We supply pool equipment to a chain of DIY stores, which reopens our prices every season. Its customers with small pools want a cordless robot that cleans the pool floor without a hose or mains lead.

1. It cleans a flat floor of 15 m², under up to 2.5 m of water, in one 50-minute charge.
2. It holds back grit down to 0.2 mm and carries 30 N of wet leaves.
3. It turns back at walls unaided. The owner can change its path by hand to suit the pool's shape.
4. It uses our range's supply: 11.1 V lithium-ion, about 30 W in use, charged at 12.6 V and 1 A. The charger's plug takes two 2.5 mm pins 7 mm apart.
5. Everything electrical is protected to IPX8 and passes a 0.5 bar leak test.
6. Lowered level into the water, it sinks by itself.
7. Lifted out still full, it puts 110 N on whatever the owner holds. Four fifths of the water must be gone in 15 seconds.
8. Dry mass is at most 4 kg. It ships assembled in our carton, 400 × 400 × 300 mm inside.
9. The 5.6 mm child's finger probe of IEC 61032 must not reach a turning blade.
10. It lives in chlorinated or salted water, and dries in full sun.
11. The owner empties it without tools. Our repair bench changes the battery with a screwdriver.
12. We need 30,000 a year at 62 euros each ex works, without charger. Expect us to ask for 2% less each season.

The maker should be a general appliance firm with its own assembly hall and suppliers for sheet metal, castings, turned and milled parts, plastics, rubber, springs, textiles, wiring, electronics and surface treatment.

# The design

**What moves it**

The robot has to suck up dirt, so it needs a pump whatever else it has. Driven wheels would add a gear motor and another shaft seal under 2.5 m of water. The pumped water already carries thrust: 2 litres a second through a 34 mm bore leaves at 2.2 m/s and pushes with 2 × 2.2 = 4.4 N. With the outlet 40° above level, 3.4 N of that drives and 2.8 N presses down. At 0.27 m/s, drag on about 0.05 m² of front is ½ × 1000 × 0.05 × 0.27² = 1.8 N. The jet is enough, and at 62 euros that settles it: the wheels run free.

To come back from a wall the jet must reverse. One pump with a diverter needs an actuator and a moving seal. Two pumps back to back need a second 235 g motor, but it is the same motor, impeller and duct again. I take two, and run one at a time. An accelerometer on the board feels the wall. An acetal flap closes the idle outlet, held by the other pump's suction.

**From the floor to the outlet**

Three user parts stack up: a tray below, a flat filter on its rim, and an upper unit with pumps and battery. A filter bag would have to be turned inside out; a flat frame rinses under a tap. Its 180 µm polyester mesh is moulded into a PP frame.

Water enters by two slots of 100 × 20 mm, diagonally opposed in the underside. At 2 l/s that is about 0.5 m/s, well above the 0.15 m/s or so at which a 1 mm sand grain falls. Each slot rises into a chimney whose mouth starts 17 mm above the tray's inner floor, with a silicone leaf over it, so dirt stays in when the pump stops.

Lifting out needs the opposite. Two screened drains of 44 × 18 mm open through silicone flaps that suction holds shut and the water's own weight opens. I estimate 10 seconds for four fifths.

**Steering without a motor**

Two wheels of 77 mm stand 310 mm apart. At each end, 140 mm from the axle, an acetal roller hangs 1 mm clear of the floor. The robot rocks onto one, and that roller's angle bends the path. The owner pulls the fork down 3.2 mm against a spring and turns it in 3° steps. One step gives a radius of 140 / tan 3° = 2.7 m, a gentle arc for a small pool. The ends stop at 21° and 15°, which give 0.36 and 0.52 m.

It should rock onto the trailing roller, but that isn't certain. The jet's downward part gives 2.8 N × 86 mm = 240 N mm toward the trailing end, and 1.8 N of drag at about 80 mm another 145. The level thrust, 3.4 N at 127 mm height, works against them with 430. At 0.27 m/s some 45 N mm therefore point the wrong way; only from about 2.4 N of drag, at 0.31 m/s, does the sum turn round. Before release the outlets must therefore point steeper than the 40° drawn: at 50°, on the same arms, 290 + 145 stand against 359 N mm. This goes to the test tank first.

**Keeping water out**

Motors, battery, board and all wiring sit in one ABS housing with an ABS lid, so no cable crosses a moving joint. The supply fixes three cells in series, and I take 18650s: 2.6 Ah at 2.8 A lasts 56 minutes, and 50 minutes uses 90% of a new pack.

The 124 × 3 mm O-ring lies in a groove 2.25 mm deep, 25% squeeze if the flanges were rigid. At 0.5 bar inside, the lid is pushed off by π/4 × 127² × 0.05 = 630 N, or 53 N for each of twelve screws. They stand 37 mm apart, with ribs beside each, because a 4 mm plastic flange bends between screws.

A magnetic coupling would avoid shaft seals, but costs magnets and a thin can for each pump. I use two lip seals with grease between them on a 3.175 mm stainless shaft. Each motor sits in a PP-GF30 mount on a sloping face of the lid, over a silicone gasket squeezed from 3 to 2.3 mm.

The motor gives 0.05 N m at 4,000 rpm, or 21 W. Moving 2 l/s against 0.05 bar takes 10 W, so the pump must reach 48% efficiency. The 33 mm impeller has a 60 mm pitch: with no slip it would move 3.1 l/s, so 2 is reasonable. The motor's own bearings carry it.

In the outlet, a hub, a ring and five vanes leave gaps of about 4.9 mm, too narrow for the finger probe.

**Sinking, and being lifted**

A hollow plastic dome wants to float. Two steel plates of 60 × 124 × 5 mm, 0.29 kg each, lie low in the tray and add about 5 N of weight under water. They are mild steel, painted black; stainless would cost more for a plain weight. Air under the cap is the other half of the problem, because the gaps round the flaps are too narrow for a bubble. A notch 8 mm wide behind each flap lets it out. I estimate that 0.24 litres stays above the notches, or 2.4 N of lift. The price is that the pumps draw some of their water through the notches instead of off the floor; how much is to be measured.

The 110 N lift runs from the handle through two 5 mm pins into the dome. Each pin bears on two walls about 2.5 mm thick: 55 / (2 × 2.5 × 5) = 2.2 MPa. From the dome it goes by eight screws to the skirt, and by two acetal latches to the tray. Each latch turns on two 3 mm pins. Even if the tray carried the whole 110 N, a pin would take 27.5 N between cheeks 18.4 mm apart, and see at most 27.5 × 18.4 / 4 / 2.65 = 48 MPa. Latches rather than screws, because the owner empties the tray by hand.

Upright, the handle tops out at 321 mm, too high for the carton. It swings 49° each way to its stop, which brings it down to 254 mm. Two O-rings on each leg rub in the pocket, so that it stays where it is put.

**Materials and making**

At 30,000 a year nearly every plastic piece is injection moulded. A thermoformed dome would have a cheaper tool, but no screw bosses, handle pockets or tabs. Skirt and dome are ASA for the sun. The tray, mostly in the skirt's shade, and the hidden housing are cheaper ABS. Handle and cap are dark PC-ABS, for toughness. Wheels are PP, running wet on 6 mm pins of stainless 316 without bearings. The steering springs are 304, since the coiler takes that; 316 would last longer, and must replace it before release, as salted water pits 304.

**Order of work**

The board goes into the lid, then the pumps onto its slopes. Switch and battery go into the housing, which already holds its charging pins. The leads have loops, so they plug in with the lid 60 mm away. Then the housing is closed and leak tested. Dome, handle and skirt are joined separately. Four screws from below pull sealed unit, dome and cap together. The tray gets its running gear, the filter and upper unit go on, and the latches are pinned last. At the repair bench, with the tray off, the twelve lid screws release the housing downward with the battery in it.

**Check against the brief**

- 15 m² in one charge: to be tested. At 0.27 m/s, 50 minutes gives 810 m of path. The slots cover 200 mm, so about ten passes over the floor, but a 58 mm strip between them gets only side flow, and there is no brush for stuck dirt; if streaks stay, one must be added.
- 50 minutes: to be tested. A full new pack gives 56 minutes, but the diode behind the charging pins takes a little off the 12.6 V, so the pack isn't filled completely. If that is 0.3 V, about a tenth of the charge is missing and 50 minutes are left, with nothing for ageing. So cells of 3.0 Ah in the same size must go in before release; they give 0.9 × 3.0 / 2.8 hours, or 58 minutes, but cost more.
- 0.2 mm grit: to be tested. The 180 µm mesh stops it, but the frame's outer edge is clamped without a seal, and needs one if grit passes. 30 N of leaves: to be tested with the 110 N lift, of which it is a part.
- Turning at walls: to be tested. Path set by hand: the 3° steps are there, but the path is to be tested, as it depends on which roller touches the floor.
- Supply and charger: met, 11.1 V, 30 W for the running pump, two 2.5 mm pins at 7 mm. The brief doesn't give the plug's body, so the buyer must confirm that it fits the keyed 9 × 15 mm port.
- IPX8 and 0.5 bar: to be tested; the flange between screws is the place to watch, and so is the push button, on which 2.5 m of water presses with about 4 N; the switch must need clearly more.
- Sinking: to be tested; the margin is a few newtons.
- 110 N lift: to be tested. The sums above cover the handle pins' seats in the dome and the latch pins, but not the handle, the screws and the latches themselves, which still need theirs. A sideways pull is the weak direction: I estimate that a leg yields from about 54 N across the blade. Hanging free, the robot draws the handle upright and spares it this. Only when it is dragged up the pool wall on its wheels does the pull press the handle on its 49° stop, 41° out of line: 110 × sin 41° = 72 N, where the two legs together yield at about 108 N. The test must include this pull, also with the hand off centre. Over one leg, 72 N exceeds its 54, so the legs' 3.2 mm side walls must first grow beyond 3.2 × 72 / 54 = 4.3 mm.
- Draining in 15 seconds: to be tested, 10 estimated.
- Mass: met, 3.6 kg of at most 4. Carton: met, 340 × 348 × 254 mm with the handle down, in 400 × 400 × 300.
- Finger probe: met at the outlets, 4.9 mm against 5.6, to be tested at the 8 mm notches behind the flaps. Missed with the tray off, when the pump intakes can be reached from below. The board stops a dry pump within a second, but that is no guard. Before release each intake needs a fixed grille with gaps as narrow as the outlet's, which also bars the way from the notches; its cost in flow has to be worked out. The model still lacks these grilles and still has the 2.6 Ah cells.
- Pool water and sun: to be tested, above all the steering springs, the ballast's coating and the PC-ABS. If the last two fail, they become stainless plates and a UV-stabilised grade.
- Emptying without tools: two latches by hand, but their opening force has to be worked out. Battery by screwdriver: met, twelve lid screws.
- 62 euros: not costed. Free wheels, two identical brushed pumps, plain bores, coated mild steel and ASA only where the sun reaches serve it. It has to be priced before release, with the 2% less each season.

design.py (build123d, millimetres) builds the pieces and their assembly, and ends with product, the parts list, where each made piece names the folder of its shop programs. Part 1 of 3:

FILE: design.py
"""Cordless jet-driven pool floor cleaner, drawn closed as it works: x along the wheel axle, y along the travel."""
import math
from functools import cache

from build123d import *


# Screw holes: pilot, clearance and boss for thread-forming screws of 2.9 and 3.5
PILOT_S, CLEAR_S, BOSS_S = 2.3, 3.3, 6.4
PILOT_L, CLEAR_L, BOSS_L = 2.8, 3.9, 7.6
PIN_EDGE = 0.5
FILLET, THIN_FILLET, RIB_FILLET = 1.5, 1.2, 0.75  # inside corners of mouldings: half the wall where walls of 3 or 2.4 meet, a quarter at the roots of ribs and bosses

# Tray
WALL = 3
FLOOR_Z, FLANGE_Z, RIM_Z = 10, 44, 63
FLOOR_TOP = FLOOR_Z + WALL
FLANGE_T, FLANGE_PLAN = 2.6, (159.7, 169.7, 3.7)
TRAY_PLAN = [(0, 165), (97, 152), (100.5, 146), (122, 131.5), (137, 109), (143.8, 76), (146.5, 0)]  # a quarter of the rim
TRAY_OUTSIDE = [(8, FLOOR_Z), (5.2, 11.2), (4, 14.5), (-0.3, 45), (0, RIM_Z)]  # inset from the rim, height
TRAY_INSIDE = [(9, FLOOR_TOP), (6.8, 15.5), (2.7, 45), (2.3, RIM_Z + 1)]
COLLAR_HOLE, COLLAR_BORE, COLLAR_D = 110, 116, 120
TOWER_Y, TOWER_D, DISH_D, WELL_D, WELL_END = 140, 62, 58, 56.6, 18.7
DECK_Z, DECK_T = 52.4, 2.6
WINDOW = [(25.4, 5), (24.6, 22), (21, 35), (15, 40)]  # half of the opening in front of a roller
STEM_BOSS_TOP, SPRING_SEAT_Z = 66.8, 60.5
HOUSING_R, HOUSING_BACK, HOUSING_END, HOUSING_LIP = 49, 133.8, 160, 1.7
SHELF_X, SHELF_Y = 131.3, 46  # the rim runs on behind each wheel housing
STUB_D, STUB_END = 11.6, 150
INLET_X, INLET_Y, INLET_L, INLET_W = 79, 87, 100, 20  # slots in the underside
SILL_Z, ROOF_Z, ROOF_EDGE, MOUTH_L, MOUTH_Z = 28, 55, 90, 80, (30, 50)
STRIP_SCREWS = [(INLET_X + s * 21, 84) for s in (-1, 1)]
LEAF_L, LEAF_T, LEAF_SQUEEZE, STRIP_L, STRIP_T = 86, 1.5, 0.25, 56, 2.5
BALLAST_AT, BALLAST_Z, BALLAST_SIZE, BALLAST_HOLE, BALLAST_RIBS = (95, -8), 16, (60, 124, 5), 8.8, 40
BALLAST_TOP = BALLAST_Z + BALLAST_SIZE[2]

# Drains: a screened grille at each end of the floor, over a flap that suction holds shut; four fifths of the water leave in 10 s
DRAIN_AT, DRAIN_SIZE, DRAIN_PANES, DRAIN_BAR, DRAIN_LAP, DRAIN_OPEN = (60, 134), (44, 18), 4, 2, 2.5, 18
DRAIN_SEAT, DRAIN_FLAP_T, DRAIN_STUD, DRAIN_STUD_Y, DRAIN_STUD_PITCH = FLOOR_Z + 1.2, 1, 3, -16, 24

# Wheels and steering
WHEEL_D, WHEEL_W, WHEEL_X, SPOKES, GROOVES = 77, 30, 155, 6, 20
AXLE_Z = WHEEL_D / 2
AXLE_D, AXLE_L, AXLE_HEAD, AXLE_SEAT = 6, 27, (10, 2), 163.5
HUB_BORE, HUB_CAP_D, HUB_BEAD = 18.4, 23, 0.35
ROLLER_D, RIDGE_D, ROLLER_W, RIDGE_AT, ROLLER_PIN = 40, 46, 18, 5.5, 4
ROLLER_Z = RIDGE_D / 2 + 1  # 1 above the floor: the robot rocks onto the trailing roller, which steers
FORK_GAP, FORK_T, STEM_D, STEM_TOP, CLIP_Z = 21, 3.2, 10, 78, 70
STEER_PULL, STEER_A, STEER_B = CLIP_Z - STEM_BOSS_TOP, 21, -15
PEG_R, PEG_D, PEG_H, PEG_SLOT = 16, 3.2, STEER_PULL + 1.3, 3.5  # the pegs stay in their slots when the fork is pulled, and end its turn
STEER_STEP, TOOTH_R, TOOTH_H, TOOTH_PLAY = 3, (22, 27), 0.9, 0.15  # one tooth over, the usual setting, steers on a radius of 2.7 m
SPRING_D, SPRING_WIRE, SPRING_FREE = 13.4, 0.9, 16
ROLLER_PIN_L, ROLLER_PIN_HEAD = 27.5, (6.5, 1.3)

# Latches
LATCH_X, LATCH_Z, LATCH_OPEN = 149, 28, 90
LATCH_PIN, LATCH_PIN_L, LATCH_PIN_HEAD = 3, 21.5, (5, 1)
LUG_Y, KNUCKLE_R, BAIL_X, BAIL_T, BAIL_R = (56, 71), 3.5, 16.3, 3, (42, 51)
CATCH_R, CATCH_ARC, CATCH_FOOT, BARB, BARB_ARC, HOOK_T, HOOK_TOP = 40.5, (17.5, 21), 15, 0.8, 2.7, 1.8, 39.1
LEAD_IN, HOOK_NOSE, CATCH_BEVEL = 24, 0.2, 0.5  # slope of the barb's ramp and the catch's bevel; how far the one rises over the catch and the other falls
LEAD_ARC = math.degrees(1 / (CATCH_R * math.tan(math.radians(LEAD_IN))))  # degrees of swing for each mm of lift
HOOK_ARC = BARB_ARC + (BARB + HOOK_NOSE) * LEAD_ARC

# Filter
FRAME_W, FRAME_T, FRAME_RIB, FRAME_RIB_Y, FRAME_BORE, FRAME_RING, FRAME_LIP = 11, 3, 7.4, 29.5, COLLAR_BORE, 135, 1.8
SIDE_NOTCH, END_NOTCH = (133.5, 43.5), (59, 51.6)
CORNER_PIP, TOWER_PIP, PIP_D, MESH_T, MESH_MARGIN = (120.5, 123), TOWER_Y - 35, 4, 0.5, 4
FILTER_TOP = RIM_Z + FRAME_T
FOAM_RING, FOAM_T, FOAM_FITTED, FOAM_SEAT = (111, 120.6), 5, 3.6, 1.1  # centres on the housing; its outer half is squeezed on the frame's ledge, over the collar

# Skirt
SKIRT_PLAN, SKIRT_Z, SEAM_Z, SKIRT_FLANGE = (164, 174, 3.7), 33, 68.5, 32
SKIRT_OUTSIDE = [(0, SKIRT_Z), (0.6, 57), (1.6, 61), (5.8, 67), (7.8, 69.3), (8.8, 69.3), (9, SEAM_Z)]  # inset, height
SKIRT_INSIDE = [(2.9, SKIRT_Z - 1), (3.6, 56.6), (4.4, 59.8), (8.8, FILTER_TOP)]
HOOD_R, HOOD_BACK, HOOD_END = 54.5, 130, 164.9
GATE_POCKET = (15, 2, 0.7)  # takes the stump of the dome's gate, whichever way round the dome goes on; the hem still seats behind it
LOBE_D, STEM_CUP, CUP_WALL = 73, [(9.9, FILTER_TOP), (9.2, 72), (5.9, 74.5), (5.7, 78.8)], 1.5  # over each tower: radius, height
SKIRT_SCREWS = [(sx * x, sy * y, z) for x, y, z in ((140, 78, 81), (70, 143, 73.5)) for sx in (1, -1) for sy in (1, -1)]

# Dome and cap. A terrace: half width, half length, fullness, height at the flanks, height at the ends
DOME_WALL, DOME_BLEND, REBATE, LEDGE = 3, 2, 3, 2.8
TERRACES = [(154.5, 164.5, 3.7, SEAM_Z, SEAM_Z), (150.5, 161.5, 3.85, 98, 74.5), (140.5, 154.5, 4, 101, 76.5), (129, 144.5, 3, 123, 94),
            (106, 136, 2.8, 128, 96.5), (85, 127.5, 3.2, 150, 108.5), (74, 111, 3.3, 152.5, 113.5)]
CAP_WALL, CAP_GAP, CAP_BLEND = 2.4, 0.4, 7
CROWN = [(71, 108, 3.3, 153.8, 117.4), (49, 73, 6, 158.5, 152), (34, 42, 3.5, 162.6, 160.6), (4, 5, 2, 164, 164)]
RECESS_W, RECESS_Y, RECESS_R, RECESS_T = 83, (66.2, 104.6), 15, 2.1
VENT_W, VENT_Z, VENT_LEAN = 8, (140, 149), 0.6  # a notch over each flap's tail lets the air out from under the cap, so that the robot sinks
POST_X, POST_Y, POST_TOP, TAB_T = 62, 40, 134, 2.6
POSTS = [(sx * POST_X, sy * POST_Y) for sx in (1, -1) for sy in (1, -1)]

# Handle
PIVOT_Z, PIVOT_PIN, PIVOT_PIN_L, PIVOT_PIN_HEAD, HANDLE_SWING = 115, 5, 21.5, (8, 1.5), 49
LEG_X, LEG_T, SHOULDER_Z = (86.4, 98.2), 13, 152
POCKET = [(85.1, 99.6, 31, PIVOT_Z - LEG_T / 2 - 0.2), (82.6, 101.3, 45, 160)]  # from x, to x, half length, height
BLADE_OUT, BLADE_IN = (99.5, 126, 2.75, 195), (87.7, 99, 2.8, 170)  # half span, rise, fullness, height of its centre
BLADE_WEB, BLADE_RIM, BLADE_RIB, RIB_PITCH, RIB_FIRST = 3.4, 3.2, (1.8, 7.6), 33.3, 94.5

# Outlet flaps
FLAP_W, FLAP_L, FLAP_T, FLAP_SLOPE, FLAP_TOP, FLAP_OPEN = 37, 42, 2.2, 37, (68.5, 143), 80
TRUNNION_D, TRUNNION_L, TAIL_W, TAIL_L, TAIL_T, FLAP_SINK, FLAP_PLAY = 2.2, 3.5, 20, 8, (1.7, 1.4), 0.3, 0.6

# Pumps
PUMP_RISE, JET_ON_FLAP, JET_L, JET_D, DUCT_WALL, DUCT_START = 40, 23.5, 38, 34, 2.2, 15
MOTOR_D, MOTOR_L, MOTOR_BOSS, MOTOR_SCREWS, SHAFT_D, SHAFT_FLAT, SHAFT_END = 35.8, 57, (13, 4.5), 25, 3.175, 1.1, 34.8  # 550 motor
SEAL_D, SEAL_W, SEALS, PLATE_T, PUMP_SCREW_X, FOOT_T, FOOT_PEG = 10, 4, 2, 3, 28.5, 2.5, (28.5, 6.5)
SPIGOT_D, NECK_L, MOUNT_D, MOUNT_EARS, MOUNT_SCREWS = 40, 12, 47, (66, 30), (47.2, 18)
GASKET_L, GASKET_W, GASKET_T, GASKET_FITTED, GASKET_GAP = 60, 3, 3, 2.3, 0.4  # thick enough to follow the gable where it gives between the screws
IMPELLER_D, IMPELLER_HUB, IMPELLER_AT, BLADES, BLADE_PITCH, BLADE_H, BLADE_ARC = 33, 9.6, (16, 30), 3, 60, 12, 17  # 2 litres a second at 4000 rpm
GUARD_Z, GUARD_VANES, GUARD_HUB, GUARD_RING, GUARD_CAP = (31, 33.6), 5, 12, (23, 1.3), (35.4, 36.6)  # gaps of 4.9 stop the 5.6 child's finger of IEC 61032

# Sealed unit
CAN_D, CAN_WALL, CAN_FLANGE_D, CAN_TOP, CAN_GROOVE, CAN_RING = 108.4, 3.1, 154, 72.5, (61.8, 65.8, 2.25), (124, 3)
CAN_UNDER, CAN_RIB_Z, SCREW_SEAT = FILTER_TOP - FOAM_SEAT + FOAM_FITTED, FILTER_TOP + 0.7, CAN_TOP - 3
LID_T, LID_D, LID_TOP, LID_SCREWS, LID_SCREW_R = 3, (127, 119), 117, 12, 70.5
SWITCH_Y, SWITCH_D, SWITCH_HEAD, SWITCH_Z, SWITCH_TRAVEL, BOOT_D, BOOT_LIP = -8, 19, (22, 2), 14.3, 2.5, 29, 1.5  # M19 panel switch
SWITCH_FLATS, SWITCH_SHIM, SWITCH_STOP_D = 17.8, (26, 1), 21.4  # DIN 988 shim under its head, which lands on a collar of the housing
SWITCH_STOP = SWITCH_Z + SWITCH_SHIM[1]
SWITCH_SEAT = SWITCH_STOP + 0.8 * BOOT_LIP
PORT_R, PORT_ANGLE, PORT_SIZE, PORT_TOP, PORT_T, CONTACT_PITCH = 41, 210, (9, 15), 19, 4.2, 7
CONTACT_D, CONTACT_Z, CONTACT_COLLAR = 2.5, (13.5, 32), (4.5, 20.4, 21.8)
PORT_KEY, POTTING_Z = 3, (PORT_TOP + PORT_T, PORT_TOP + PORT_T + 4.5)
STRAP_R, STRAP_T, STRAP_ROOM, TETHER, PULL_TAB, SCOOP = 39, 1.5, 16, (-38, 3.5), (26, 11), (38, 5)  # the plug's strap curves round the base: degrees from the port, and width or depth
STRAP_Z, ANCHOR_D, ANCHOR_TOP, PLUG_BEAD = FLOOR_Z + STRAP_T, 4.4, 18, 0.3
PACK_X, PACK_SIZE, PAD_SIZE, PAD_Y, PAD_SQUEEZE = 35, (19, 56, 70), (12, 8, 5), 24, 1.5  # three 18650 cells, standing
PACK_TOP = FLOOR_TOP + PACK_SIZE[2]
BOARD_SIZE, BOARD_R, BOARD_Z, BOARD_HOLES = (92, 44, 1.6), 3, 106, (83, 35)
VH_2, VH_3 = ((8.5, 7.9, 16.5), 3.96, 1.7), ((8.5, 11.8, 16.5), 7.92, 1.7)  # JST VH of two ways, and of three with the middle one empty: size with the plug in, pitch, hole
XH_2, PH_2, XT30 = ((5.8, 7.4, 9.8), 2.5, 1), ((4.5, 5.9, 8), 2, 0.75), ((5.2, 10.2, 16.5), 5, 1.8)  # JST XH, JST PH, Amass XT30
SOCKETS = {"battery": (20, 0, 180, XT30), "switch": (-36, -6.5, 0, VH_3), "charge": (-36, 6.5, 0, XH_2), "lamp": (34.5, -6, 0, PH_2),  # x, y, turn, kind
           "front pump": (-24.5, -6.5, 0, VH_2), "rear pump": (-24.5, 6.5, 180, VH_2)}  # only these two plugs are alike, and they have the same pin-out

BOTH = (Rot(0, 0, 0), Rot(0, 0, 180))
FLAP = Pos(0, *FLAP_TOP) * Rot(-FLAP_SLOPE, 0, 0)
HINGE = FLAP * Pos(0, FLAP_T, -FLAP_T - FLAP_SINK)
PUMP = Pos((FLAP * Pos(0, JET_ON_FLAP, -FLAP_T - FLAP_SINK)).position) * Rot(PUMP_RISE - 90, 0, 0) * Pos(0, 0, -JET_L)
SEAT = PUMP.inverse() * HINGE  # the flap's hinge as the duct sees it
PORT = Rot(0, 0, PORT_ANGLE) * Pos(PORT_R, 0, 0)
TOWERS = [(BOTH[0] * Pos(0, TOWER_Y), STEER_A), (BOTH[1] * Pos(0, TOWER_Y), STEER_B)]
AXLE = Pos(0, 0, AXLE_Z) * Rot(0, 90, 0)
LID_LUGS = [Rot(0, 0, 360 * (k + 0.5) / LID_SCREWS) * Pos(LID_SCREW_R, 0) for k in range(LID_SCREWS)]


class Taper(BasePartObject):
    """A boss or core pin with draft: d0 across at z0, d1 at z1."""

    def __init__(self, d0, d1, z0, z1, mode=Mode.ADD):
        base = Plane.XY.offset(z0)
        super().__init__(Solid.make_cylinder(d0 / 2, z1 - z0, base) if d0 == d1 else Solid.make_cone(d0 / 2, d1 / 2, z1 - z0, base), mode=mode)


class Frustum(BasePartObject):
    """A rib, pad or pocket with draft, through levels (x0, x1, y0, y1, z)."""

    def __init__(self, *levels, mode=Mode.ADD):
        wires = [Wire.make_polygon([(x0, y0, z), (x1, y0, z), (x1, y1, z), (x0, y1, z)]) for x0, x1, y0, y1, z in levels]
        super().__init__(Solid.make_loft(wires, ruled=True), mode=mode)


def at_height(shape, z):
    """The edges that lie level at z."""
    return shape.edges().filter_by(lambda edge: all(abs((edge @ t).Z - z) < 0.001 for t in (0, 0.3, 1)))


def roots(shape, z):
    """The edges round all that stands on, or hangs from, the shape's flat faces at z."""
    faces = shape.faces().filter_by(Plane.XY).filter_by_position(Axis.Z, z - 0.001, z + 0.001)
    return [edge for face in faces for wire in face.inner_wires() for edge in wire.edges()]


def ring(a, b, n, side, end=None, count=32):
    """Points of a rounded outline: n = 2 is an ellipse, 6 nearly square. It sags from the height side to end."""
    points = []
    for k in range(count):
        c, s = math.cos(t := 2 * math.pi * (k + 3) / count), math.sin(t)
        r = (abs(c) ** n + abs(s) ** n) ** (-1 / n)
        points.append(Vector(a * r * c, b * r * s, side if end is None else side + (end - side) * (r * s) ** 2))
    return points


def inset(row, by, drop=0):
    a, b, n, side, end = row
    return ring(a - by, b - by, n, side - drop, end - drop)


def closed(points):
    return Wire([Edge.make_spline(points, periodic=True, parameters=list(range(len(points) + 1)))])


def sunk(rings, depth):
    """The rings of a surface that lies depth under the one through these."""
    def normal(i, j):
        i = min(max(i, 0), len(rings) - 2)
        along = sum((r[(j + 1) % len(r)] - r[j - 1] for r in rings[i:i + 2]), Vector())
        return along.cross(rings[i + 1][j] - rings[i][j]).normalized()
    return [[p - (normal(i - 1, j) + normal(i, j)) * (depth / (1 + normal(i - 1, j).dot(normal(i, j)))) for j, p in enumerate(r)] for i, r in enumerate(rings)]


def blended(rings, size):
    """Bands through the rings, with each crease rounded over size."""
    bands, last = [], rings[0]
    for before, crease, after in zip(rings, rings[1:], rings[2:]):
        start, stop = ([p + (q - p) * (0.42 * math.tanh(size / (0.42 * (q - p).length))) for p, q in zip(crease, other)] for other in (before, after))
        bands += [[last, start], [start, [(s + p * 2 + e) / 4 for s, p, e in zip(start, crease, stop)], stop]]
        last = stop
    return bands + [[last, rings[-1]]]


def ruled(*rings):
    return [list(pair) for pair in zip(rings, rings[1:])]


def lofted(bands):
    """The solid within bands of rings; where the last doesn't return to the first, both ends are flat."""
    faces = [f for band in bands for f in Shell.make_loft([closed(r) for r in band], ruled=len(band) == 2).faces()]
    if bands[0][0] != bands[-1][-1]:
        faces += [Face(closed(bands[0][0])), Face(closed(bands[-1][-1]))]
    solid = Solid(Shell(faces))
    return solid if solid.volume > 0 else Solid(solid.wrapped.Reversed())


def arch(r, x, foot, lean=3):
    """The face of a wheel arch at x: round over the axle, with leaning flanks down to foot."""
    y, z = r * math.cos(math.radians(lean)), AXLE_Z + r * math.sin(math.radians(lean))
    wide = y + (z - foot) * math.tan(math.radians(lean))
    flanks = Wire.make_polygon([(x, -y, z), (x, -wide, foot), (x, wide, foot), (x, y, z)], close=False)
    return Face(Wire([Edge.make_three_point_arc((x, y, z), (x, 0, AXLE_Z + r), (x, -y, z)), *flanks.edges()]))


def swing(r, degrees):
    """A point at r from a latch's pin, so many degrees outward from straight above it."""
    return r * math.sin(math.radians(degrees)), r * math.cos(math.radians(degrees))


def arc_slot(r, start, stop, width, z0, z1):
    """A round-ended slot or band on the radius r, from one angle to another."""
    with BuildPart() as slot:
        with BuildSketch(Plane.XY.offset(z0)):
            SlotArc(Edge.make_circle(r, start_angle=min(start, stop), end_angle=max(start, stop)), width)
        extrude(amount=z1 - z0, dir=(0, 0, 1))
    return slot.part


# Tray and what it carries

def tray_plan(by, z):
    """The tray's outline at z, set in from the rim."""
    line = [Vector(p) for p in [(-TRAY_PLAN[1][0], TRAY_PLAN[1][1]), *TRAY_PLAN, (TRAY_PLAN[-2][0], -TRAY_PLAN[-2][1])]]
    inward = [(b - a).normalized().cross(Vector(0, 0, 1)) for a, b in zip(line, line[1:])]
    quarter = [p + (m + n) * (by / (1 + m.dot(n))) for p, m, n in zip(line[1:], inward, inward[1:])]
    edges = []
    for s in (1, -1):
        up, down = ([Vector(s * p.X, s * way * p.Y, z) for p in quarter] for way in (1, -1))
        start, flank = Vector(-up[1].X, up[1].Y, z), up[2:] + down[-2:1:-1]
        edges += [Edge.make_three_point_arc(start, up[0], up[1]), Edge.make_line(up[1], up[2]),
                  Edge.make_spline(flank, parameters=[-15, -12, -9.5, -6.5, 0, 6.5, 9.5, 12, 15]), Edge.make_line(down[2], down[1])]
    return Wire(edges)


def eased(outline, size):
    """The outline with each corner rounded over size."""
    sides = [side.trim(size / side.length, 1 - size / side.length) for side in outline.edges()]
    return Wire([edge for a, b in zip(sides, sides[1:] + sides[:1]) for edge in (a, Edge.make_spline([a @ 1, b @ 0], tangents=[a % 1, b % 0]))])


def tray_body(levels):
    return Solid.make_loft([eased(tray_plan(*level), FILLET) for level in levels], ruled=True)


def keyhole(d, width, z0, z1, draft, reach=40):
    """A tower's plan, round toward the middle and straight toward the end wall; it narrows upward by draft."""
    with BuildPart() as shape:
        Taper(d + 2 * draft, d, z0, z1)
        Frustum((-width / 2 - draft, width / 2 + draft, 0, reach, z0), (-width / 2, width / 2, 0, reach, z1))
    return shape.part


@cache
def roller_well():
    with BuildPart() as well:
        add(keyhole(WELL_D, 49, 5, DECK_Z, 0.8))
        Frustum((-35, 35, -35, WELL_END + 0.5, 5), (-35, 35, -35, WELL_END, DECK_Z), mode=Mode.INTERSECT)
        fillet(at_height(well, DECK_Z).filter_by(lambda edge: edge.center().Y < WELL_END - 1), RIB_FILLET)  # the fork's tail leaves no room for more
        with BuildSketch(Plane.XZ.offset(-15)):
            Polygon(*[(x - 0.6, z) for x, z in WINDOW], *[(0.6 - x, z) for x, z in WINDOW[::-1]], align=None)
        extrude(amount=-25)
    return well.part


@cache
def wheel_room():
    with BuildPart() as recess:  # cored out under the shelf
        with BuildSketch(Plane.YZ.offset(SHELF_X + 2.5)):
            Polygon((-43, 0), (43, 0), (43, 50), (38, RIM_Z - WALL), (-38, RIM_Z - WALL), (-43, 50), align=None)
        extrude(amount=WALL)
        fillet(recess.faces().sort_by(Axis.X)[0].edges().sort_by(Axis.Z)[1:], FILLET)
    with BuildPart() as room:
        loft([arch(HOUSING_R - 2.9, HOUSING_BACK + 2.7, 0), arch(HOUSING_R - 2.3, HOUSING_END + 12, 0)])
        fillet(room.faces().sort_by(Axis.X)[0].edges().sort_by(Axis.Z)[1:], FILLET)
        add(recess.part)
    return room.part


def chimney_level(grow, front, z):
    return INLET_X - INLET_L / 2 - grow, INLET_X + INLET_L / 2 + grow, INLET_Y - INLET_W / 2 - grow, front, z


def tooth(foot, way):
    """A radial tooth of the steering's index; it stands on the height foot and points up (1) or down (-1)."""
    def plan(share, z):
        spread = math.tan(math.radians(share * STEER_STEP / 2))
        return Wire.make_polygon([(r, side * r * spread, z) for side in (1, -1) for r in TOOTH_R[::side]])
    return Solid.make_loft([plan(0.85, foot), plan(0.2, foot + way * TOOTH_H)], ruled=True)


def drain_outline(by):
    """The outline of a drain's flap, grown by so much."""
    back, front = DRAIN_STUD_Y - 4 - by, DRAIN_SIZE[1] / 2 + DRAIN_LAP + by
    with BuildSketch() as outline:
        with Locations((0, (back + front) / 2)):
            RectangleRounded(DRAIN_SIZE[0] + 2 * (DRAIN_LAP + by), front - back, 3 + by)
    return outline.sketch


DRAIN_STUDS = [(s * DRAIN_STUD_PITCH / 2, DRAIN_STUD_Y) for s in (1, -1)]
SILL_Y = INLET_Y + INLET_W / 2 + 2.2
CHIMNEY_INSIDE = [chimney_level(0, SILL_Y - 2.2, FLOOR_Z - 1), chimney_level(-0.3, SILL_Y - 2.5, SILL_Z - 0.4), chimney_level(-0.7, ROOF_EDGE - 1.8, ROOF_Z - 2.5)]


def chimney_face(z, off=0):
    """Where the chimney's sloping face lies at the height z."""
    return SILL_Y + (ROOF_EDGE - SILL_Y) * (z - SILL_Z) / (ROOF_Z - SILL_Z) + off, z


def chimney_room():
    with BuildPart() as room:
        Frustum(*CHIMNEY_INSIDE)
        fillet(at_height(room, CHIMNEY_INSIDE[-1][-1]).filter_by(Axis.X), FILLET)
    return room.part


@cache
def make_tray():
    with BuildPart() as hull:
        add(tray_body(TRAY_OUTSIDE))
        extrude(Face(closed(ring(*FLANGE_PLAN, FLANGE_Z))), FLANGE_T, dir=(0, 0, 1))
        fillet(roots(hull, FLANGE_Z) + roots(hull, FLANGE_Z + FLANGE_T), FILLET)
    with BuildPart() as cradle:  # the ballast plate lies dry on two rails between stops; the washer lands on the boss, and spares the coat
        Frustum(*[(-30, 30, -68, 68, z) for z in (FLOOR_TOP - 1, FLOOR_TOP)])
        end = BALLAST_SIZE[1] / 2 + 0.4
        with GridLocations(BALLAST_RIBS, 0, 2, 1):
            Frustum((-1, 1, -end - 1, end + 1, FLOOR_TOP - 1), (-0.9, 0.9, -end - 1, end + 1, BALLAST_Z))
            with Locations(*BOTH):
                Frustum((-3, 3, end, end + 2.2, FLOOR_TOP), (-2.8, 2.8, end + 0.2, end + 2, BALLAST_TOP))
        Taper(BOSS_L + 0.3, BOSS_L, FLOOR_TOP - 1, BALLAST_TOP)
        fillet(roots(cradle, FLOOR_TOP), RIB_FILLET)
    with BuildPart() as floor:  # collar, towers and chimneys, each rounded into the floor
        Frustum(*[(-200, 200, -200, 200, z) for z in (FLOOR_TOP - 1, FLOOR_TOP)])
        Taper(COLLAR_D + 1.4, COLLAR_D, FLOOR_TOP - 1, RIM_Z)
        Taper(COLLAR_BORE - 1.4, COLLAR_BORE, FLOOR_TOP, RIM_Z, mode=Mode.SUBTRACT)
        with Locations(*BOTH):
            with Locations((0, TOWER_Y)):
                add(keyhole(TOWER_D, 55, FLOOR_TOP - 1, RIM_Z, 0.8))
            Frustum(chimney_level(2.5, SILL_Y + 0.3, FLOOR_TOP - 1), chimney_level(2.2, SILL_Y, SILL_Z), chimney_level(1.7, ROOF_EDGE, ROOF_Z))
        fillet(at_height(floor, FLOOR_TOP).filter_by(lambda edge: edge.center().length < 200), FILLET)
        add(tray_body([(by + 1.2, z) for by, z in TRAY_OUTSIDE]), mode=Mode.INTERSECT)
    with BuildPart() as dish:
        add(keyhole(DISH_D, 50.6, DECK_Z + DECK_T, RIM_Z + 1, -0.3))
        fillet(at_height(dish, DECK_Z + DECK_T), FILLET)
    with BuildPart() as shelf:
        with BuildSketch(Plane.XY.offset(FLOOR_TOP)), Locations((SHELF_X - 0.9, 0)):
            Rectangle(5.5, 2 * (SHELF_Y + 0.9), align=(Align.MIN, Align.CENTER))
        extrude(amount=RIM_Z - FLOOR_TOP, taper=1)
        with BuildSketch(Plane.XY.offset(FLOOR_TOP)), Locations((SHELF_X - 1.5, 0)), GridLocations(0, 24, 1, 3):  # ribs under the filter's flanks
            Rectangle(6, 2.4)
        extrude(amount=RIM_Z - FLOOR_TOP, taper=0.6)
        Frustum(*[(125, 137, -48, 48, z) for z in (FLOOR_TOP - 1, FLOOR_TOP)])
        upright = shelf.edges().filter_by(lambda edge: edge.length > 40).filter_by_position(Axis.X, SHELF_X - 1, SHELF_X).filter_by_position(Axis.Y, -30, 30)
        fillet(roots(shelf, FLOOR_TOP) + upright, RIB_FILLET)
    with BuildPart() as housing:
        extrude(arch(HOUSING_R, HOUSING_BACK - 3, FLOOR_TOP - 1), HOUSING_END - HOUSING_BACK + 3, dir=(1, 0, 0))
        extrude(arch(HOUSING_R + HOUSING_LIP, HOUSING_END - 2, FLOOR_TOP), 2, dir=(1, 0, 0))
        with BuildSketch(Plane.XZ):
            Polygon((HOUSING_BACK - 0.9, 0), (138, 0), (144, FLANGE_Z), (170, FLANGE_Z), (170, 95), (HOUSING_BACK + 0.5, 95), align=None)
        extrude(amount=60, both=True, mode=Mode.INTERSECT)
        add(shelf.part)
        Frustum((134, 144.4, -SHELF_Y - 0.15, SHELF_Y + 0.15, 50), (134, 144.4, -SHELF_Y, SHELF_Y, RIM_Z))
    with BuildPart() as stub:
        Taper(STUB_D + 0.6, STUB_D, SHELF_X + 2, STUB_END)
        Taper(STUB_D + 6, STUB_D + 6, SHELF_X + 2, SHELF_X + 2.5)
        fillet(roots(stub, SHELF_X + 2.5), FILLET)
    with BuildPart() as drain:
        extrude(drain_outline(0.5).moved(Pos(0, 0, FLOOR_Z)), DRAIN_SEAT - FLOOR_Z)
        pitch = (DRAIN_SIZE[0] + DRAIN_BAR) / DRAIN_PANES
        with BuildSketch(Plane.XY.offset(DRAIN_SEAT)):
            with GridLocations(pitch, 0, DRAIN_PANES, 1):
                RectangleRounded(pitch - DRAIN_BAR, DRAIN_SIZE[1], 1)
            with Locations(*DRAIN_STUDS):
                Circle(DRAIN_STUD / 2)
        extrude(amount=FLOOR_TOP - DRAIN_SEAT)
    with BuildPart() as tray:
        add(hull.part)
        with Locations(*BOTH), Locations(*[(0, side * y) for side in (1, -1) for y in (LUG_Y[0] - 1.7, LUG_Y[1] + 1.7)]):  # cheeks of the latch hinges
            Frustum((139, LATCH_X + 2.5, -1.2, 1.2, LATCH_Z - 5), (139, LATCH_X + 5, -1.25, 1.25, LATCH_Z - 2), (139, LATCH_X + 5.25, -1.5, 1.5, FLANGE_Z + 1))
        fillet(tray.edges(Select.NEW), RIB_FILLET)
        with Locations(*BOTH), GridLocations(0, sum(LUG_Y), 1, 2):  # ribs on which the open latches stop
            Frustum((138, LATCH_X - KNUCKLE_R - 0.25, -1.2, 1.2, LATCH_Z - 8), (138, LATCH_X - KNUCKLE_R - 0.03, -1.5, 1.5, FLANGE_Z + 1))
        add(tray_body(TRAY_INSIDE), mode=Mode.SUBTRACT)
        add(floor.part)
        Taper(COLLAR_HOLE, COLLAR_HOLE, FLOOR_Z, FLOOR_TOP, mode=Mode.SUBTRACT)
        with Locations(*BOTH):
            add(housing.part)
            add(wheel_room(), mode=Mode.SUBTRACT)
            with Locations(AXLE):
                add(stub.part)
                Taper(AXLE_D - 0.06, AXLE_D - 0.06, AXLE_SEAT - AXLE_L - 0.5, STUB_END, mode=Mode.SUBTRACT)
            with Locations(Pos(LATCH_X, 0, LATCH_Z) * Rot(90, 0, 0)):
                Taper(LATCH_PIN - 0.03, LATCH_PIN - 0.03, -80, 80, mode=Mode.SUBTRACT)
            # inlet chimney
            Frustum(chimney_level(1.2, INLET_Y - INLET_W / 2 + 0.6, ROOF_Z - 1), chimney_level(1, INLET_Y - INLET_W / 2 + 0.4, ROOF_Z + 5))
            add(chimney_room(), mode=Mode.SUBTRACT)
            Frustum(*[(INLET_X - MOUTH_L / 2, INLET_X + MOUTH_L / 2, INLET_Y, SILL_Y + 3, z) for z in MOUTH_Z], mode=Mode.SUBTRACT)
            with Locations((INLET_X, INLET_Y)), GridLocations(MOUTH_L + 4, 0, 2, 1):  # ribs across the slot
                Frustum((-0.55, 0.55, -11, 11, FLOOR_TOP), (-0.8, 0.8, -11, 11, SILL_Z), (-1.1, 1.1, -10, 2.4, ROOF_Z - 2))
            with Locations(*STRIP_SCREWS):
                Taper(BOSS_S - 0.4, BOSS_S - 0.2, ROOF_Z - 9, ROOF_Z - 2)
                Taper(5, 5, ROOF_Z - 1, ROOF_Z + LEAF_T - LEAF_SQUEEZE)
                Taper(PILOT_S - 0.1, PILOT_S + 0.1, ROOF_Z - 7, ROOF_Z + LEAF_T, mode=Mode.SUBTRACT)
            with Locations(BALLAST_AT):
                add(cradle.part)
                Taper(PILOT_L - 0.1, PILOT_L + 0.1, FLOOR_Z + 1.8, BALLAST_TOP, mode=Mode.SUBTRACT)
            with Locations(DRAIN_AT):
                add(drain.part, mode=Mode.SUBTRACT)
        for place, setting in TOWERS:
            with Locations(place):
                add([roller_well(), dish.part], mode=Mode.SUBTRACT)
                Taper(23, 18.6, DECK_Z + DECK_T, DECK_Z + DECK_T + 2.5)
                Taper(18.6, 18, DECK_Z + DECK_T + 2.5, STEM_BOSS_TOP)
                Frustum((-2.2, 2.2, -12, -8, DECK_Z + DECK_T), (-2, 2, -11, -8, FILTER_TOP - 0.5))  # rib up the boss
                Taper(STEM_D + 0.25, STEM_D + 0.45, DECK_Z, SPRING_SEAT_Z, mode=Mode.SUBTRACT)
                Taper(SPRING_D + 0.5, SPRING_D + 0.7, SPRING_SEAT_Z, STEM_BOSS_TOP, mode=Mode.SUBTRACT)
                with Locations(*BOTH):
                    add(arc_slot(PEG_R, 90, 90 + setting, PEG_SLOT, DECK_Z, DECK_Z + DECK_T), mode=Mode.SUBTRACT)
                with Locations(*[Rot(0, 0, min(setting, 0) - 90 + (k - 1.5) * STEER_STEP) for k in range(abs(setting) // STEER_STEP + 4)]):
                    add(tooth(DECK_Z, -1))
    return tray.part


def make_ballast():
    with BuildPart() as plate:
        with BuildSketch():
            RectangleRounded(*BALLAST_SIZE[:2], 4)
            Circle(BALLAST_HOLE / 2, mode=Mode.SUBTRACT)
        extrude(amount=BALLAST_SIZE[2])
    return plate.part


def make_drain_screen():
    with BuildPart() as screen:
        with BuildSketch():
            RectangleRounded(*[size + 2 * DRAIN_LAP for size in DRAIN_SIZE], 3)
        extrude(amount=MESH_T)
    return screen.part


def make_drain_flap():
    with BuildPart() as flap:
        extrude(drain_outline(0).moved(Pos(0, 0, DRAIN_SEAT - DRAIN_FLAP_T)), DRAIN_FLAP_T)
        with Locations(*DRAIN_STUDS):  # barbed studs, pushed up through the floor
            Taper(DRAIN_STUD, DRAIN_STUD, DRAIN_SEAT, FLOOR_TOP)
            Taper(DRAIN_STUD + 1.4, DRAIN_STUD + 1.4, FLOOR_TOP, FLOOR_TOP + 0.5)
            Taper(DRAIN_STUD + 1.4, DRAIN_STUD - 1, FLOOR_TOP + 0.5, FLOOR_TOP + 2.5)
    return flap.part


LEAF_BACK, LEAF_TIP = INLET_Y - INLET_W / 2 + 1.2, SILL_Z - 1
LEAF_UNDER = [(LEAF_BACK, ROOF_Z), chimney_face(ROOF_Z), chimney_face(LEAF_TIP)]


def make_inlet_flap():
    with BuildPart() as leaf:
        with BuildSketch(Plane.YZ.offset(INLET_X)) as section:
            Polygon(*LEAF_UNDER, chimney_face(LEAF_TIP, LEAF_T), chimney_face(ROOF_Z + LEAF_T, LEAF_T), (LEAF_BACK, ROOF_Z + LEAF_T), align=None)
            fillet(section.vertices().group_by(Axis.Y)[-1].sort_by(Axis.X)[-1], 1.2)
        extrude(amount=LEAF_L / 2, both=True)
        with Locations(*STRIP_SCREWS):
            Taper(5.2, 5.2, ROOF_Z, ROOF_Z + LEAF_T, mode=Mode.SUBTRACT)
    return leaf.part


def make_flap_strip():
    with BuildPart() as strip:
        with BuildSketch():
            RectangleRounded(STRIP_L, 11, 4)
            with Locations(*[(x - INLET_X, 0) for x, _ in STRIP_SCREWS]):
                Circle(CLEAR_S / 2, mode=Mode.SUBTRACT)
        extrude(amount=STRIP_T)
    return strip.part


def make_wheel():
    r, w, hub_end = WHEEL_D / 2, WHEEL_W / 2, AXLE_SEAT - WHEEL_X - 0.3
    tread = [(r, 0), (r - 0.4, 8), (r - 1, 12.5), (r - 2.2, w)]
    with BuildPart() as groove:
        with BuildSketch(Plane.XY.offset(1.5)), Locations((r + 1.1, 0)):
            Rectangle(4, 1.3)
        with BuildSketch(Plane.XY.offset(w + 0.1)), Locations((r - 0.4, 0)):
            Rectangle(4, 1.9)
        loft()
    with BuildPart() as wheel:
        with BuildSketch(Plane.XZ):
            Polygon(*tread, (r - 3.8, w), (r - 4.1, 0), (r - 3.8, -w), *[(x, -z) for x, z in tread[:0:-1]], align=None)
            Polygon((AXLE_D / 2 + 0.11, 0), (AXLE_D / 2 + 0.17, STUB_END - WHEEL_X + 0.3), (5.6, STUB_END - WHEEL_X + 0.3), (5.7, -1.3), (HUB_BORE / 2, -1.3), (HUB_BORE / 2 + 0.1, -4),
                    (HUB_CAP_D / 2, -4), (HUB_CAP_D / 2 + 0.2, 0), (HUB_CAP_D / 2, w - 2.2), (HUB_BORE / 2 + 0.4, w - 2.2), (HUB_BORE / 2, w - 2.8), (HUB_BORE / 2, w - 4.2), (HUB_BORE / 2 + HUB_BEAD, w - 4.2),
                    (HUB_BORE / 2 + HUB_BEAD, w - 5.4), (HUB_BORE / 2, w - 6.5), (HUB_BORE / 2 - 0.2, 1.3), (5.8, 1.3),
                    (5.6, hub_end), (AXLE_D / 2 + 0.21, hub_end), align=None)
        revolve(axis=Axis.Z)
        with PolarLocations(0, SPOKES):
            Frustum((11, r - 3, -1.3, 1.3, -3.5), (11, r - 3, -1.5, 1.5, 0), (11, r - 3, -1.2, 1.2, w - 3))
            Frustum((10.5, r - 3.3, -3.5, 3.5, -1.2), (10.5, r - 3.3, -3.5, 3.5, 1.2))
        with PolarLocations(0, GROOVES), Locations(Rot(0, 0, 0), Rot(0, 0, 180 / GROOVES) * Rot(180, 0, 0)):
            add(groove.part, mode=Mode.SUBTRACT)
    return wheel.part


def make_hub_cap():
    r, plug = HUB_CAP_D / 2 - 0.3, HUB_BORE / 2 - 0.03
    with BuildPart() as cap:
        with BuildSketch(Plane.XZ):
            with BuildLine():
                Polyline((r, 1.2), (r, 0), (plug, 0), (plug, -2.1), (plug + HUB_BEAD, -2.1), (plug + HUB_BEAD, -2.7), (plug - 0.3, -4), (plug - 1.1, -4), (plug - 1.3, 0.3), (0, 0.6), (0, 2.2))
                TangentArc((0, 2.2), (r, 1.2), tangent=(1, 0))
            make_face()
        revolve(axis=Axis.Z)
    return cap.part


def headed_pin(d, length, head):
    """A pin that is pressed into plastic and held there by a rolled knurl, 0.25 over d; the knurl is drawn smooth"""
    with BuildPart() as pin:
        Taper(d, d, -length, 0)
        Taper(head[0], head[0], 0, head[1])
        chamfer(pin.edges().sort_by(Axis.Z)[0], PIN_EDGE)
        fillet(pin.edges().sort_by(Axis.Z)[-1], PIN_EDGE)
    return pin.part


def make_axle_pin():
    return headed_pin(AXLE_D, AXLE_L, AXLE_HEAD)


def make_roller_pin():
    return headed_pin(ROLLER_PIN, ROLLER_PIN_L, ROLLER_PIN_HEAD)


def make_latch_pin():
    return headed_pin(LATCH_PIN, LATCH_PIN_L, LATCH_PIN_HEAD)


def make_handle_pin():
    return headed_pin(PIVOT_PIN, PIVOT_PIN_L, PIVOT_PIN_HEAD)


def make_roller():
    r, near, far, bore = ROLLER_D / 2, ROLLER_W / 2 - RIDGE_AT, -ROLLER_W / 2 - RIDGE_AT, ROLLER_PIN / 2 + 0.22
    with BuildPart() as roller:
        with BuildSketch(Plane.XZ) as section:
            Polygon((bore - 0.12, -RIDGE_AT), (bore, far - 1.1), (4, far - 1.1), (4.3, -1.3), (r - 2.6, -1.3), (r - 2.3, far), (r - 0.3, far), (r, -1.6), (RIDGE_D / 2, -1.2), (RIDGE_D / 2, 1.2),
                    (r, 1.6), (r - 0.1, near), (r - 2.4, near), (r - 2.6, 1.3), (4.2, 1.3), (4, near + 1.1), (bore, near + 1.1), align=None)
            fillet(section.vertices().filter_by_position(Axis.Y, -1.7, 1.7).filter_by_position(Axis.X, r - 0.1, RIDGE_D), 1)  # the ridge and its roots
            fillet(section.vertices().filter_by_position(Axis.Y, -1.4, 1.4).filter_by_position(Axis.X, 4, r - 2), THIN_FILLET)
        revolve(axis=Axis.Z)
    return roller.part


def make_fork():
    crown_z, inner, outer = DECK_Z - 3, FORK_GAP / 2, FORK_GAP / 2 + FORK_T
    with BuildPart() as leg:
        with BuildSketch(Plane.YZ):
            with Locations((0, ROLLER_Z)):
                Circle(6)
            Polygon((-5.9, ROLLER_Z - 1), (5.9, ROLLER_Z - 1), (11, crown_z + 1), (-11, crown_z + 1), align=None)
        extrude(amount=20)
        Frustum((inner + 0.2, outer - 0.2, -15, 15, ROLLER_Z - 7), (inner - 0.2, outer + 0.2, -15, 15, crown_z + 1), mode=Mode.INTERSECT)
    with BuildPart() as fork:
        with BuildSketch(Plane.XY.offset(crown_z)):
            Circle(PEG_R + 2.3)
            Rectangle(2 * outer + 0.8, 40, mode=Mode.INTERSECT)
        extrude(amount=DECK_Z - crown_z)
        with Locations(*BOTH):
            add(leg.part)
        with PolarLocations(PEG_R, 2, 90):
            Taper(PEG_D + 0.1, PEG_D, DECK_Z, DECK_Z + PEG_H - 0.3)
            Taper(PEG_D, PEG_D - 0.6, DECK_Z + PEG_H - 0.3, DECK_Z + PEG_H)
        tail = DECK_Z - TOOTH_H - TOOTH_PLAY  # its teeth mesh with those under the tower's deck
        Frustum(*[(-3, 3, -TOOTH_R[1] - 0.3, -PEG_R, z) for z in (crown_z - 0.6, tail)])
        with Locations(*[Rot(0, 0, k * STEER_STEP - 90) for k in (-1, 0, 1)]):
            add(tooth(tail, 1))
        with BuildSketch(Plane.XZ):  # stem, with the groove of a DIN 6799 clip as its catch
            r = STEM_D / 2
            Polygon((0, DECK_Z), (r, DECK_Z), (r - 0.2, CLIP_Z), (4, CLIP_Z), (4, CLIP_Z + 1.05), (r - 0.2, CLIP_Z + 1.05), (r - 0.3, STEM_TOP - 1.5), (r - 1.6, STEM_TOP), (0, STEM_TOP), align=None)
        revolve(axis=Axis.Z)
        Taper(4.8, 4.2, crown_z, CLIP_Z + 0.5, mode=Mode.SUBTRACT)
        Frustum((-0.9, 0.9, -6, 6, STEM_TOP - 5), (-1.1, 1.1, -6, 6, STEM_TOP), mode=Mode.SUBTRACT)
        with Locations(Pos(0, 0, ROLLER_Z) * Rot(0, 90, 0)):
            Taper(ROLLER_PIN - 0.04, ROLLER_PIN - 0.04, -20, 20, mode=Mode.SUBTRACT)
    return fork.part


def make_index_spring():
    with BuildPart() as spring:
        with BuildSketch():
            Circle(SPRING_D / 2)
            Circle(SPRING_D / 2 - SPRING_WIRE, mode=Mode.SUBTRACT)
        extrude(amount=CLIP_Z - SPRING_SEAT_Z)
    return spring.part


def make_latch():
    axle, face, middle, half, (behind, ahead) = AXLE_Z - LATCH_Z, BAIL_X + BAIL_T, sum(LUG_Y) / 2, (LUG_Y[1] - LUG_Y[0]) / 2, CATCH_ARC
    with BuildPart() as lug:
        with BuildSketch(Plane.XZ):
            Circle(KNUCKLE_R)
            Polygon((0, 0.3), (BAIL_X, 0.9), (BAIL_X + 1, 1), (BAIL_X + 1, 4.2), (0, KNUCKLE_R), align=None)
        extrude(amount=half, both=True)
        with Locations(Rot(0, 90, 0)):
            Frustum((-5, 5, 0.25 - half, half - 0.25, -KNUCKLE_R - 1), (-5, 5, -half, half, BAIL_X), (-5, 5, -half, half, face), mode=Mode.INTERSECT)
        with BuildSketch(Plane.XZ):  # hook, with a barb that the springy plate lifts over the skirt's catch
            Polygon(swing(CATCH_R + HOOK_NOSE, behind - HOOK_ARC), swing(CATCH_R - BARB, behind - BARB_ARC), swing(CATCH_R + 0.03, behind - 0.1), swing(CATCH_R + 0.03, ahead), (BAIL_X + 1, HOOK_TOP - 2.25),
                    (BAIL_X + 1, HOOK_TOP), (BAIL_X, HOOK_TOP), *[swing(CATCH_R + HOOK_T, a) for a in (ahead, behind, behind - HOOK_ARC)], align=None)
        extrude(amount=half, both=True)
        with BuildSketch(Plane.XZ):  # pad that stops the shut latch on the skirt
            Polygon((CATCH_FOOT - 0.25, 26), (BAIL_X + 1, 25.9), (BAIL_X + 1, 28.5), (CATCH_FOOT - 0.29, 28.4), align=None)
        extrude(amount=half - 2, both=True)
        with BuildSketch(Plane.XZ):  # heel that stops the open latch on the tray
            Polygon((0, -KNUCKLE_R), (6.5, -KNUCKLE_R - 0.22), (11, 2), (0, 2), align=None)
        extrude(amount=1.3, both=True)
        with Locations(Rot(90, 0, 0)):
            Taper(LATCH_PIN + 0.25, LATCH_PIN + 0.25, -10, 10, mode=Mode.SUBTRACT)
    with BuildPart() as latch:
        with BuildSketch(Plane.YZ.offset(BAIL_X)):
            with BuildLine():
                inner, outer = (Vector(swing(r, a)) + Vector(0, axle) for r, a in zip(BAIL_R, (68, 54)))
                RadiusArc((0, axle + BAIL_R[0]), inner, BAIL_R[0])
                ThreePointArc(inner, (49.5, 21), (LUG_Y[0], 9))
                Polyline((LUG_Y[0], 9), (LUG_Y[0], 1), (LUG_Y[1], 1), (LUG_Y[1], HOOK_TOP), (LUG_Y[0], HOOK_TOP))
                ThreePointArc((LUG_Y[0], HOOK_TOP), (49, HOOK_TOP - 1.5), outer)
                RadiusArc((0, axle + BAIL_R[1]), outer, BAIL_R[1])
                mirror(about=Plane.YZ)
            make_face()
        extrude(amount=BAIL_T)
        with BuildSketch(Plane.YZ.offset(face)):  # finger rib
            with Locations((0, axle)):
                Circle(BAIL_R[1] - 3)
                Circle(BAIL_R[1] - 5.4, mode=Mode.SUBTRACT)
            with Locations((0, 50)):
                Rectangle(120, 40, mode=Mode.INTERSECT)
        extrude(amount=1.5)
        with Locations((0, middle), (0, -middle)):
            add(lug.part)
    return latch.part


# Filter

def filter_sheet(margin):
    """The filter's outline, set in by margin from every edge."""
    with BuildSketch() as sheet:
        add(Face(tray_plan(margin, 0)))
        Circle(min(FRAME_BORE / 2 + margin, FRAME_RING / 2), mode=Mode.SUBTRACT)
        with Locations(*BOTH):
            with Locations((SIDE_NOTCH[0] - margin + 20, 0)):
                Rectangle(40, 2 * (SIDE_NOTCH[1] + margin), mode=Mode.SUBTRACT)
            with Locations((0, TOWER_Y)):
                Circle(END_NOTCH[0] / 2 + margin, mode=Mode.SUBTRACT)
                Rectangle(END_NOTCH[1] + 2 * margin, 40, align=(Align.CENTER, Align.MIN), mode=Mode.SUBTRACT)
    return sheet.sketch


MESH_Z, FRAME_GATE = (FRAME_T - MESH_T) / 2, (0, COLLAR_D / 2 + 3.3)


@cache
def make_filter_mesh():
    with BuildPart() as mesh:
        extrude(filter_sheet(MESH_MARGIN), MESH_T, dir=(0, 0, 1))
    return mesh.part


@cache
def filter_moulding():
    outline, windows = filter_sheet(0), filter_sheet(FRAME_W)
    with BuildPart() as frame:
        with BuildSketch():
            add(windows)
            Rectangle(FRAME_RIB, 400, mode=Mode.SUBTRACT)
            with GridLocations(0, 2 * FRAME_RIB_Y, 1, 2):
                Rectangle(400, FRAME_RIB, mode=Mode.SUBTRACT)
        panes = extrude(amount=FRAME_T, mode=Mode.PRIVATE)
        extrude(outline, FRAME_T, dir=(0, 0, 1))
        add(panes, mode=Mode.SUBTRACT)
        with BuildSketch(Plane.XZ):  # the ring lies on the tray's collar: a lip below centres it there, the one above goes round the foam seal
            r = COLLAR_D / 2 + 0.4
            Polygon((r, 0), (r + 0.2, 0.6 - FRAME_LIP), (r + 0.8, -FRAME_LIP), (r + 1.8, -FRAME_LIP), (r + 2, 0), (r + 2.7, FRAME_T), (r + 2.6, FRAME_T + FRAME_LIP), (r, FRAME_T + FRAME_LIP), align=None)
        revolve(axis=Axis.Z)
        Taper(FOAM_RING[1] + 0.8, FOAM_RING[1] + 1.1, FRAME_T - FOAM_SEAT, FRAME_T + FRAME_LIP, mode=Mode.SUBTRACT)
        with Locations(*BOTH), Locations(CORNER_PIP, (-CORNER_PIP[0], CORNER_PIP[1]), (SIDE_NOTCH[0] - 6.5, 0), (0, TOWER_PIP)):
            Taper(PIP_D, PIP_D - 1.5, FRAME_T, FRAME_T + 1.3)
        with Locations(FRAME_GATE):  # pad for the sprue
            Taper(4.6, 4.9, -FRAME_LIP, 0)
    return frame.part

def make_filter_frame():
    with BuildPart() as frame:
        add(filter_moulding())
        with Locations((0, 0, MESH_Z)):
            add(make_filter_mesh(), mode=Mode.SUBTRACT)
    return frame.part


def make_filter_seal():
    return make_washer(*FOAM_RING, FOAM_T)


# Upper unit

def skirt_ring(by, z):
    return ring(SKIRT_PLAN[0] - by, SKIRT_PLAN[1] - by, SKIRT_PLAN[2], z)


@cache
def hood_room():
    with BuildPart() as room:
        extrude(arch(HOOD_R - 3, HOOD_BACK, 20), 50, dir=(1, 0, 0))
        Frustum((HOOD_BACK + 1.9, 190, -60, 60, 20), (HOOD_BACK + 3.2, 190, -60, 60, 95), mode=Mode.INTERSECT)
        fillet(room.faces().sort_by(Axis.X)[0].edges().sort_by(Axis.Z)[1:], FILLET)
    return room.part


def stem_cup(wall):
    """The room over a steering stem, grown by wall."""
    with BuildPart() as cup:
        with BuildSketch(Plane.XZ) as section:
            profile = [(r + wall, z + (0.7 * wall if z > FILTER_TOP else 0)) for r, z in STEM_CUP[:-1]] + [(STEM_CUP[-1][0] + wall, STEM_CUP[-1][1] + wall)]
            Polygon((0, FILTER_TOP), *profile, (0, profile[-1][1]), align=None)
            fillet(section.vertices().group_by(Axis.Y)[-1].sort_by(Axis.X)[-1], CUP_WALL / 2 + wall)
        revolve(axis=Axis.Z)
    return cup.part


@cache
def make_skirt():
    with BuildPart() as hood:
        extrude(arch(HOOD_R, HOOD_BACK - 2, SKIRT_Z), 45, dir=(1, 0, 0))
        Frustum((HOOD_BACK - 0.6, HOOD_END, -60, 60, SKIRT_Z), (HOOD_BACK + 0.6, HOOD_END - 1.1, -60, 60, 95), mode=Mode.INTERSECT)
        chamfer(hood.faces().sort_by(Axis.X)[-1].edges().sort_by(Axis.Z)[1:], 1.2)
    with BuildPart() as catch:
        with BuildSketch(Plane.XZ), Locations((LATCH_X, LATCH_Z)):
            Polygon((10, SKIRT_Z - LATCH_Z), (CATCH_FOOT, SKIRT_Z - LATCH_Z), swing(CATCH_R - CATCH_BEVEL, CATCH_ARC[1]), swing(CATCH_R, CATCH_ARC[1] - CATCH_BEVEL * LEAD_ARC),
                    swing(CATCH_R, CATCH_ARC[0]), (10.6, 33), align=None)
        extrude(amount=80, both=True)
        Frustum((150, 170, 53, LUG_Y[1] + 2, SKIRT_Z), (150, 170, 53, LUG_Y[1] + 1, 70), mode=Mode.INTERSECT)
    with BuildPart() as lobe:  # lies on the filter round a tower, so that the pumps draw nothing through the roller well
        Taper(LOBE_D, LOBE_D, FILTER_TOP, SEAM_Z)
        Frustum((-45, 45, -45, 10, FILTER_TOP), (-45, 45, -45, 10, SEAM_Z), mode=Mode.INTERSECT)
        add(stem_cup(CUP_WALL))
        Frustum(*[(-15, 15, 0, 15, z) for z in (FILTER_TOP, SEAM_Z)])
        fillet(roots(lobe, SEAM_Z), RIB_FILLET)
    with BuildPart() as cups:
        with Locations(*[place for place, _ in TOWERS]):
            add(lobe.part)
        for x, y, z in SKIRT_SCREWS:
            with Locations((x, y)):
                Taper(11.6, 11, FILTER_TOP, z)
    with BuildPart() as holes:
        for x, y, z in SKIRT_SCREWS:
            with Locations((x, y)):
                Taper(7, 6.5, FILTER_TOP - 1, z - 2.2)
                Taper(CLEAR_S, CLEAR_S, FILTER_TOP, z + 1)
        with Locations(*BOTH):
            add(hood_room())
            Frustum(*[(-GATE_POCKET[0] / 2, GATE_POCKET[0] / 2, TERRACES[0][1] - GATE_POCKET[1], TERRACES[0][1] + 0.3, z) for z in (SEAM_Z - GATE_POCKET[2], SEAM_Z)])
            with Locations((0, TOWER_Y)):  # room for the steering stems
                add(stem_cup(0))
            with Locations(CORNER_PIP, (-CORNER_PIP[0], CORNER_PIP[1]), (0, TOWER_PIP)):
                Taper(PIP_D + 2, PIP_D + 2, FILTER_TOP - 1, SEAM_Z + 1)
    with BuildPart() as skirt:
        add(lofted(ruled(*[skirt_ring(*level) for level in SKIRT_OUTSIDE + [(SKIRT_FLANGE, SEAM_Z), (SKIRT_FLANGE, FILTER_TOP - 2)]])), clean=False)
        with Locations(*BOTH):
            add([hood.part, catch.part, catch.part.mirror(Plane.XZ)], clean=False)
        inside = [skirt_ring(*level) for level in SKIRT_INSIDE + [(SKIRT_FLANGE, FILTER_TOP)]]
        add(lofted(ruled(*inside[:-2]) + blended(inside[-3:], FILLET)[:-1]), clean=False, mode=Mode.SUBTRACT)
        add(cups.part, clean=False)
        add(holes.part, clean=False, mode=Mode.SUBTRACT)
    return skirt.part


def dome_under(depth, foot):
    """Rings of the dome at depth under its skin, from the height foot up to the last terrace."""
    rings = sunk([ring(*row) for row in TERRACES], depth)
    return [[Vector(p.X, p.Y, foot) for p in rings[0]], *rings[1:-1]]


@cache
def dome_middle():
    """All that lies under the middle of the dome's wall."""
    edge, under = TERRACES[-1], REBATE + 1.2
    return lofted(ruled(*dome_under(DOME_WALL / 2, SEAM_Z - 1), inset(edge, -1.2, under), inset(edge, LEDGE + 0.6, under), ring(40, 70, 3, 128)))


def pocket(grow):
    (x0, x1, y, z), (u0, u1, v, top) = POCKET
    return (x0 - grow, x1 + grow, -y - grow, y + grow, z - grow), (u0 - grow, u1 + grow, -v - grow, v + grow, top)


def pocket_body(grow):
    """A handle pocket with round corners, grown by so much."""
    with BuildPart() as body:
        Frustum(*pocket(grow))
        fillet(body.edges() - body.faces().sort_by(Axis.Z)[-1].edges(), THIN_FILLET + grow)
    return body.part


@cache
def pivot_slots():
    """Slots in a pocket's walls, open downward, in whose round tops the handle's pin bears. Their flanks and inner faces lean, as the mould shuts on them."""
    with BuildPart() as slots:
        with BuildSketch(Plane.YZ.offset(POCKET[0][0] - 5)):
            r = PIVOT_PIN / 2 + 0.12
            with Locations((0, PIVOT_Z)):
                Circle(r)
            Polygon((-r, PIVOT_Z), (-r - 1, 100), (r + 1, 100), (r, PIVOT_Z), align=None)
        extrude(amount=24)
        x0, x1, y, _ = POCKET[0]
        Frustum((x0 + 2.8, x1 - 2.8, -y, y, 99), (x0 - 0.2, x1 + 0.2, -y, y, PIVOT_Z + 4), mode=Mode.SUBTRACT)
    return slots.part


TAB_W, TAB_WEB = 14, (68.8, 71.6)


@cache
def make_dome():
    outside, edge = [ring(*row) for row in TERRACES], TERRACES[-1]
    ledge = [inset(edge, LEDGE, REBATE), inset(edge, LEDGE, REBATE + 2.4)]
    rebate = blended([outside[-1], inset(edge, 0, REBATE), ledge[0]], THIN_FILLET)
    inside = blended([ledge[1], inset(edge, -2.4, REBATE + 2.4), *dome_under(DOME_WALL, SEAM_Z)[::-1]], FILLET)
    with BuildPart() as fittings:
        with Locations(*BOTH):
            add(pocket_body(2.5))
        for x, y, z in SKIRT_SCREWS:
            with Locations((x, y)):
                Taper(BOSS_S - 0.3, BOSS_S + 0.4, z, z + 30)
        add(dome_middle(), mode=Mode.INTERSECT)
    with BuildPart() as tab:  # hangs from the ledge, between a post of the lid and a boss of the cap
        with BuildSketch(Plane.YZ.offset(TAB_WEB[0])):
            near, far = POST_Y - TAB_W / 2, POST_Y + TAB_W / 2
            under = [edge[3] + (edge[4] - edge[3]) * (y / edge[1]) ** 2 - REBATE - 1 for y in (near, far)]
            Polygon((near, POST_TOP), (far, POST_TOP), (far, under[1]), (near, under[0]), align=None)
        extrude(amount=TAB_WEB[1] - TAB_WEB[0])
        Frustum(*[(POST_X - 6, TAB_WEB[1], near, far, z) for z in (POST_TOP, POST_TOP + TAB_T)])
        fillet(at_height(tab, POST_TOP + TAB_T).sort_by(Axis.X)[-1], FILLET)
        with Locations((POST_X, POST_Y)):
            Taper(CLEAR_L, CLEAR_L, POST_TOP, POST_TOP + TAB_T, mode=Mode.SUBTRACT)
    with BuildPart() as dome:
        add(lofted(blended(outside, DOME_BLEND) + rebate + ruled(*ledge) + inside + ruled(inside[-1][-1], outside[0])))
        add(fittings.part)
        fillet(dome.edges(Select.NEW), THIN_FILLET)
        with Locations(*BOTH):
            add([tab.part, tab.part.mirror(Plane.XZ)])
            add([pocket_body(0), pivot_slots()], mode=Mode.SUBTRACT)
            add(Solid.extrude(arch(HOOD_R + 0.3, HOOD_BACK, 20), Vector(40, 0, 0)), mode=Mode.SUBTRACT)
        for x, y, z in SKIRT_SCREWS:
            with Locations((x, y)):
                Taper(PILOT_S + 0.1, PILOT_S - 0.1, z, z + 8.2, mode=Mode.SUBTRACT)
    return dome.part


def cap_under(depth):
    return sunk([inset(TERRACES[-1], CAP_GAP), *[ring(*row) for row in CROWN]], depth)[1:-1] + [ring(*CROWN[-1][:3], CROWN[-1][3] - depth)]


@cache
def cap_middle():
    """All that lies under the middle of the cap's wall."""
    rim = inset(TERRACES[-1], 1.4, 1.5)
    return lofted(ruled(ring(*TERRACES[-1][:3], 100), rim) + blended([rim, *cap_under(CAP_WALL / 2)], CAP_BLEND))
